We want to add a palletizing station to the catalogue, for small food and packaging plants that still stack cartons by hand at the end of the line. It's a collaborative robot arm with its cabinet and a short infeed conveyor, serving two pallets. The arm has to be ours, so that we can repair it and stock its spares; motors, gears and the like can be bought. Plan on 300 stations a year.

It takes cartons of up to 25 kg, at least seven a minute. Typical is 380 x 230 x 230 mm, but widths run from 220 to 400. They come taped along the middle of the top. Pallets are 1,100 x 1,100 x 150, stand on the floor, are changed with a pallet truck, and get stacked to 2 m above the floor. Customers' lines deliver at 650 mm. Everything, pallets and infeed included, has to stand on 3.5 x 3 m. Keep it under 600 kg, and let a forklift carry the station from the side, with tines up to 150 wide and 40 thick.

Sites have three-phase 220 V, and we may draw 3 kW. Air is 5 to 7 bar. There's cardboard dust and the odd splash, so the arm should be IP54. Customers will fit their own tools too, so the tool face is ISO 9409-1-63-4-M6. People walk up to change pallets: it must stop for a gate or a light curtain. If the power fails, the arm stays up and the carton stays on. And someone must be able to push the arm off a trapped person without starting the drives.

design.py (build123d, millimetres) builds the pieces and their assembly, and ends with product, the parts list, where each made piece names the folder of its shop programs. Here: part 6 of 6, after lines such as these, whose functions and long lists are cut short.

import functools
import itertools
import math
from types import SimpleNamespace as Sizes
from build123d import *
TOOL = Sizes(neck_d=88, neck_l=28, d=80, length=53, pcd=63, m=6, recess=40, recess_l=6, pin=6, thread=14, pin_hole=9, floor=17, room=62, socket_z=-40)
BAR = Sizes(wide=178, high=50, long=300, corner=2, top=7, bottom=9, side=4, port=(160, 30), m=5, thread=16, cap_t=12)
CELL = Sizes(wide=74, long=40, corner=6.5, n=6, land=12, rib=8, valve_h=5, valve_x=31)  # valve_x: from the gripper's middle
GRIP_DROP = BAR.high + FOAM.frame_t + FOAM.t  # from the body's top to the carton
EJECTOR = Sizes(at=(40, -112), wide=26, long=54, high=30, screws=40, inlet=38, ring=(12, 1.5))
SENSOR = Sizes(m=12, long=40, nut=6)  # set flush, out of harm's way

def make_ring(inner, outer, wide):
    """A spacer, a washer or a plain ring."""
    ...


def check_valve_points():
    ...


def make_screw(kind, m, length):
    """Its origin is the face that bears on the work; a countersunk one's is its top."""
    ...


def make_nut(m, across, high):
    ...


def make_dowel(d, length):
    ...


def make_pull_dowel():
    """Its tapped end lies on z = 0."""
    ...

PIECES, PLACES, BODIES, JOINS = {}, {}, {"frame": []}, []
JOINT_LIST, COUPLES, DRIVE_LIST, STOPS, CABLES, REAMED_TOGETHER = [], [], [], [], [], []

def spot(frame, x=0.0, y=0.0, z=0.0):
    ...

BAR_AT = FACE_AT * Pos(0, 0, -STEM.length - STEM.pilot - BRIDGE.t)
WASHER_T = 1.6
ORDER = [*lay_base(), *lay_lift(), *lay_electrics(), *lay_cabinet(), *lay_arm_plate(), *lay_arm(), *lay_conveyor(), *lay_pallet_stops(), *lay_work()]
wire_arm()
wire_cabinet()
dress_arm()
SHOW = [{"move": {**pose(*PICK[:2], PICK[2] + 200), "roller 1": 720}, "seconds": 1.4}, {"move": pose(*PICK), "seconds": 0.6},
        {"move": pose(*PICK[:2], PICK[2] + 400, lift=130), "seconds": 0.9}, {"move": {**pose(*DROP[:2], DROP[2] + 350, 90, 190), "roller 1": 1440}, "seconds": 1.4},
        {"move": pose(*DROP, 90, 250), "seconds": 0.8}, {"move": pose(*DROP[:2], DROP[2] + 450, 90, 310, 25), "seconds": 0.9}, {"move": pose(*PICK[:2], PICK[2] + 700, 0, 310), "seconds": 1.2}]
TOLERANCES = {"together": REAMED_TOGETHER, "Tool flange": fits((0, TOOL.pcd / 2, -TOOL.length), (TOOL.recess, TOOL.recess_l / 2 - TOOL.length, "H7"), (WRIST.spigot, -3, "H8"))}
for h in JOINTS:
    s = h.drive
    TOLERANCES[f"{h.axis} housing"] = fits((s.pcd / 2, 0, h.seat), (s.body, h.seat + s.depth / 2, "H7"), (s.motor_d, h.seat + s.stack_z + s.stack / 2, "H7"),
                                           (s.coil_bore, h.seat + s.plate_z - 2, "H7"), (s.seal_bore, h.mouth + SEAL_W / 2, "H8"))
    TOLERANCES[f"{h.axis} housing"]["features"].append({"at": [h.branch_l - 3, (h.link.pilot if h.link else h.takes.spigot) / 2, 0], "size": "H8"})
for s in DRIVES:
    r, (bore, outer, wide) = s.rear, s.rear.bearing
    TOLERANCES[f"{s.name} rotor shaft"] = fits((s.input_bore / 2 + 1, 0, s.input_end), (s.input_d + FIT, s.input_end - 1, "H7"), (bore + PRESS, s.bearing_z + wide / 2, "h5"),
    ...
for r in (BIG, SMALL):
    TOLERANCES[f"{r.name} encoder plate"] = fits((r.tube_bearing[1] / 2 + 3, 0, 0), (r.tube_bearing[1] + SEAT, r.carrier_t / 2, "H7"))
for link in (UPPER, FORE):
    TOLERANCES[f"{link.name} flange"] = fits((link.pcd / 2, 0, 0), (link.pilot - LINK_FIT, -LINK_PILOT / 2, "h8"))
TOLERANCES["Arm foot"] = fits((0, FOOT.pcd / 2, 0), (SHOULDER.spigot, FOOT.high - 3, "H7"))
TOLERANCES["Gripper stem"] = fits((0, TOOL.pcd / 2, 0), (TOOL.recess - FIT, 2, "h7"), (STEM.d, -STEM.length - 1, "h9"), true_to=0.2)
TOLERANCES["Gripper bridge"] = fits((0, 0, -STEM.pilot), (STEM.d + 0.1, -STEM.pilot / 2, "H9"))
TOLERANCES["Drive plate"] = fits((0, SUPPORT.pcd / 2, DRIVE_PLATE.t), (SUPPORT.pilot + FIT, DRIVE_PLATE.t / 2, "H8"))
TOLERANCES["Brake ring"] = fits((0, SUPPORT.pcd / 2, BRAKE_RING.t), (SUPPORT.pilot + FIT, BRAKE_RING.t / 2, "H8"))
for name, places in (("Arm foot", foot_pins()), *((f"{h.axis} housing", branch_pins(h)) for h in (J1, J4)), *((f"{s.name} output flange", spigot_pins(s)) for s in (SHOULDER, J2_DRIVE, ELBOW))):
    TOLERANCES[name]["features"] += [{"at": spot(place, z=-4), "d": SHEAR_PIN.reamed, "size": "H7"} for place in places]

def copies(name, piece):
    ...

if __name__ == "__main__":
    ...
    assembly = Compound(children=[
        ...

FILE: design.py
        *copies("Cap screw M3x30, thread lock", make_screw("ISO4762", 3, 30)),  # Cap screw M3x30, thread lock
        *copies("Cap screw M3x8, thread lock", make_screw("ISO4762", 3, 8)),  # Cap screw M3x8, thread lock
        *copies("Cap screw M4x12, thread lock", make_screw("ISO4762", 4, 12)),  # Cap screw M4x12, thread lock
        *copies("Cap screw M4x16, thread lock", make_screw("ISO4762", 4, 16)),  # Cap screw M4x16, thread lock
        *copies("Cap screw M4x25, thread lock", make_screw("ISO4762", 4, 25)),  # Cap screw M4x25, thread lock
        *copies("Cap screw M4x35, thread lock", make_screw("ISO4762", 4, 35)),  # Cap screw M4x35, thread lock
        *copies("Cap screw M4x8, thread lock", make_screw("ISO4762", 4, 8)),  # Cap screw M4x8, thread lock
        *copies("Cap screw M5x10, thread lock", make_screw("ISO4762", 5, 10)),  # Cap screw M5x10, thread lock
        *copies("Cap screw M5x12, thread lock", make_screw("ISO4762", 5, 12)),  # Cap screw M5x12, thread lock
        *copies("Cap screw M5x20, thread lock", make_screw("ISO4762", 5, 20)),  # Cap screw M5x20, thread lock
        *copies("Cap screw M5x60, thread lock", make_screw("ISO4762", 5, 60)),  # Cap screw M5x60, thread lock
        *copies("Cap screw M6x10, thread lock", make_screw("ISO4762", 6, 10)),  # Cap screw M6x10, thread lock
        *copies("Cap screw M6x12", make_screw("ISO4762", 6, 12)),  # Cap screw M6x12
        *copies("Cap screw M6x12, thread lock", make_screw("ISO4762", 6, 12)),  # Cap screw M6x12, thread lock
        *copies("Cap screw M6x16, thread lock", make_screw("ISO4762", 6, 16)),  # Cap screw M6x16, thread lock
        *copies("Cap screw M6x20, thread lock", make_screw("ISO4762", 6, 20)),  # Cap screw M6x20, thread lock
        *copies("Cap screw M6x25, thread lock", make_screw("ISO4762", 6, 25)),  # Cap screw M6x25, thread lock
        *copies("Cap screw M6x30, thread lock", make_screw("ISO4762", 6, 30)),  # Cap screw M6x30, thread lock
        *copies("Cap screw M8x25", make_screw("ISO4762", 8, 25)),  # Cap screw M8x25
        *copies("Cap screw M8x25, thread lock", make_screw("ISO4762", 8, 25)),  # Cap screw M8x25, thread lock
        *copies("Cap screw M8x30, thread lock", make_screw("ISO4762", 8, 30)),  # Cap screw M8x30, thread lock
        *copies("Cap screw M8x40, thread lock", make_screw("ISO4762", 8, 40)),  # Cap screw M8x40, thread lock
        *copies("Cap screw M8x100, thread lock", make_screw("ISO4762", 8, 100)),  # Cap screw M8x100, thread lock
        *copies("Countersunk screw M5x16, thread lock", make_screw("ISO10642", 5, 16)),  # Countersunk screw M5x16, thread lock
        *copies("Countersunk screw M5x20, thread lock", make_screw("ISO10642", 5, 20)),  # Countersunk screw M5x20, thread lock
        *copies("Countersunk screw M6x20, thread lock", make_screw("ISO10642", 6, 20)),  # Countersunk screw M6x20, thread lock
        *copies("Countersunk screw M8x16, thread lock", make_screw("ISO10642", 8, 16)),  # Countersunk screw M8x16, thread lock
        *copies("Dowel 4x16", make_dowel(4, 16)),  # Dowel 4x16
        *copies("Dowel 6x16", make_dowel(6, 16)),  # Dowel 6x16
        *copies("Dowel 8x24", make_dowel(8, 24)),  # Dowel 8x24
        *copies("Pull dowel", make_pull_dowel()),  # Pull dowel
        *copies("Lock nut M4", make_nut(4, 7, 5)),  # Lock nut M4
        *copies("Lock nut M8", make_nut(8, 13, 9.2)),  # Lock nut M8
        *copies("Nut M12", make_nut(12, 18, 10.8)),  # Nut M12
        *copies("Nut M16", make_nut(16, 24, 14.8)),  # Nut M16
        *copies("Nut M5", make_nut(5, 8, 4.7)),  # Nut M5
        *copies("Nut M6", make_nut(6, 10, 5.2)),  # Nut M6
        *copies("Sensor nut", make_nut(SENSOR.m, 18, SENSOR.nut)),  # Sensor nut
        *copies("Set screw M6x8, thread lock", make_screw("ISO4026", 6, 8)),  # Set screw M6x8, thread lock
        *copies("Washer M6", make_ring(6.4, 12, WASHER_T)),  # Washer M6
        *copies("Washer M8", make_ring(8.4, 16, WASHER_T)),  # Washer M8
    ])

    product = {
        "name": "Cobot palletizing workstation",
        "yearly": 300,
        "pieces": PIECES,
        "bodies": BODIES,
        "joins": JOINS,
        "joints": JOINT_LIST,
        "stops": STOPS,
        "couples": COUPLES,
        # "rated" is the reducer's figure for its full life at 2000 rpm; it may carry 1.7 times as much on average. J2's figures are what its motor gives through the reducer.
        # With 25 kg hanging plumb J3 holds 408 N m; with the tool held out, 490. A swing is held to 0.5 g, which puts 69 N m on J5.
        "drives": DRIVE_LIST,
        "tools": [{"on": "Tool flange-1", "at": spot(BAR_AT, z=-GRIP_DROP), "payload_kg": 25}],
        # Supply: 3 x 220 V, 3 kW, 16 A: mains cable, isolator, circuit breaker, mains filter.
        # Earth: the supply's core ends on the backplate's first lug; wires join the others to studs on cabinet, column, deck and mast, and a strap each door to the post.
        # Drive power: from the filter through both contactors in series to the arm supply and the lift drive.
        # 48 V: arm supply (62 A), arm breaker (32 A), and behind it the arm and the brake resistor; its minus is bonded to that of the 24 V. Plus and minus are single cores of 6 mm2
        #   with XT60 plugs: sheathed, 7 across, each in its own loop and M16 glands up to J1, and in FEP, 4.5 across, on to J3. From the 15 A fuse on J3's board
        #   a pair of 1.5 mm2 with XT30 plugs feeds J4 to J6. A CAN pair runs beside them from board to board. The tool socket carries CAN only.
        # Each drive board: its motor's three phases (J1 to J3 40 A peak, 28 A rms; J4 to J6 14 A peak, 10 A rms), its brake (24 V, chopped from the bus) and both encoders (3.3 V, SSI).
        #   The motor's encoder is absolute, its offset to the magnets stored on the bench: the motor takes the load before the brake opens.
        #   J2's motor gives its lasting 14 N m at 28 A, and 20 N m at 40 A. J1's gives 13 N m at 40 A, and is held to its reducer's peak.
        #   J1 gives its peak torque to 35 degrees a second, J2 to 30. From there the field is weakened, at 1 kW: 840 N m at 67 degrees a second, 470 at 120. The others do likewise.
        #   The output encoders count turns without power, so each joint knows its place after a stop.
        # Lift drive: the lift motor with its brake (4.8 A, 14 A peak, with an earth core), its encoder, and the screw's brake (24 V, 1 A), by three cables.
        #   Both brakes fall together: at rest, without power, and when the safety relay drops the enable. The encoder's tracks are looped on to the speed monitor.
        # 24 V, 10 A: control supply, fused in the terminal block, for controller, safety relay, speed monitor, screen, fan and the lift drive's logic and brakes (2 A);
        #   through the safety relay for the roller driver and its motor roller (4 A), or through the release relay for the arm (4 A).
        # Controller's inputs: start button, upper limit switch, two pallet sensors, carton sensor, vacuum switch. Outputs: two lamps, valve terminal, roller driver.
        # Safety relay's inputs, 19 of 20. Two channels each, which must agree: stop button; fence gate and light curtain, by the guard socket; lower limit switch;
        #   hold-to-run button; speed monitor. One each: the mode switch's three positions, belt sensor, reset button, the contactors' and the release relay's feedback.
        # Stop: the safety relay tells the controller to brake, then drops both contactors, the release relay, the lift drive's enable and the roller driver's power, until it is reset.
        #   The stop button does so in every mode. Brakes fall without power; the bistable vacuum valve stays as it is, so the carton is held.
        # Mode "run": gate, curtain, lower limit switch and a lost belt each stop the station. The lift works from 90 to 500 mm; the top 100 are kept for raising the arm off someone.
        # Mode "set-up": the lower limit switch is muted, so the station can be reset on it. The drives have power only while the hold-to-run button is held
        #   and the speed monitor sees the lift under 10 mm/s. So the lift is parked, and driven off the switch again. The button is 750 from the arm plate.
        # Mode "release": both contactors stay open, and the gate may be. While the hold-to-run button is held, the safety relay closes the release relay's two contacts,
        #   and 24 V reach the arm's bus through the release diode. The joint chosen on the screen opens its brake and shorts its windings, so that it can be pushed,
        #   and only creeps under its weight. Letting go, or the stop button, cuts the feed and the brake falls. A stuck contact of button or relay bars the next reset.
        # Air, 0.5 to 0.7 MPa: filter regulator, column, valve terminal; from there one tube feeds the ejector and one blows the carton free.
        "cables": CABLES,
        "order": ORDER,
        "show": SHOW,
        "tolerances": TOLERANCES,
        "spec": {"grams": 475000, "volts": 220, "watts": 3000, "mates": [["Tool flange-1", f"PCD {TOOL.pcd}"]],
                 # The 0.8 bar are a vacuum: the gripper's walls bear them from outside
                 "flows": [{"of": "air", "bar": 0.8, "in": spot(BAR_AT, *check_valve_points()[0], -BAR.high - CELL.valve_h), "out": spot(BAR_AT, *EJECTOR.at, 3), "bore": 4}]},
    }
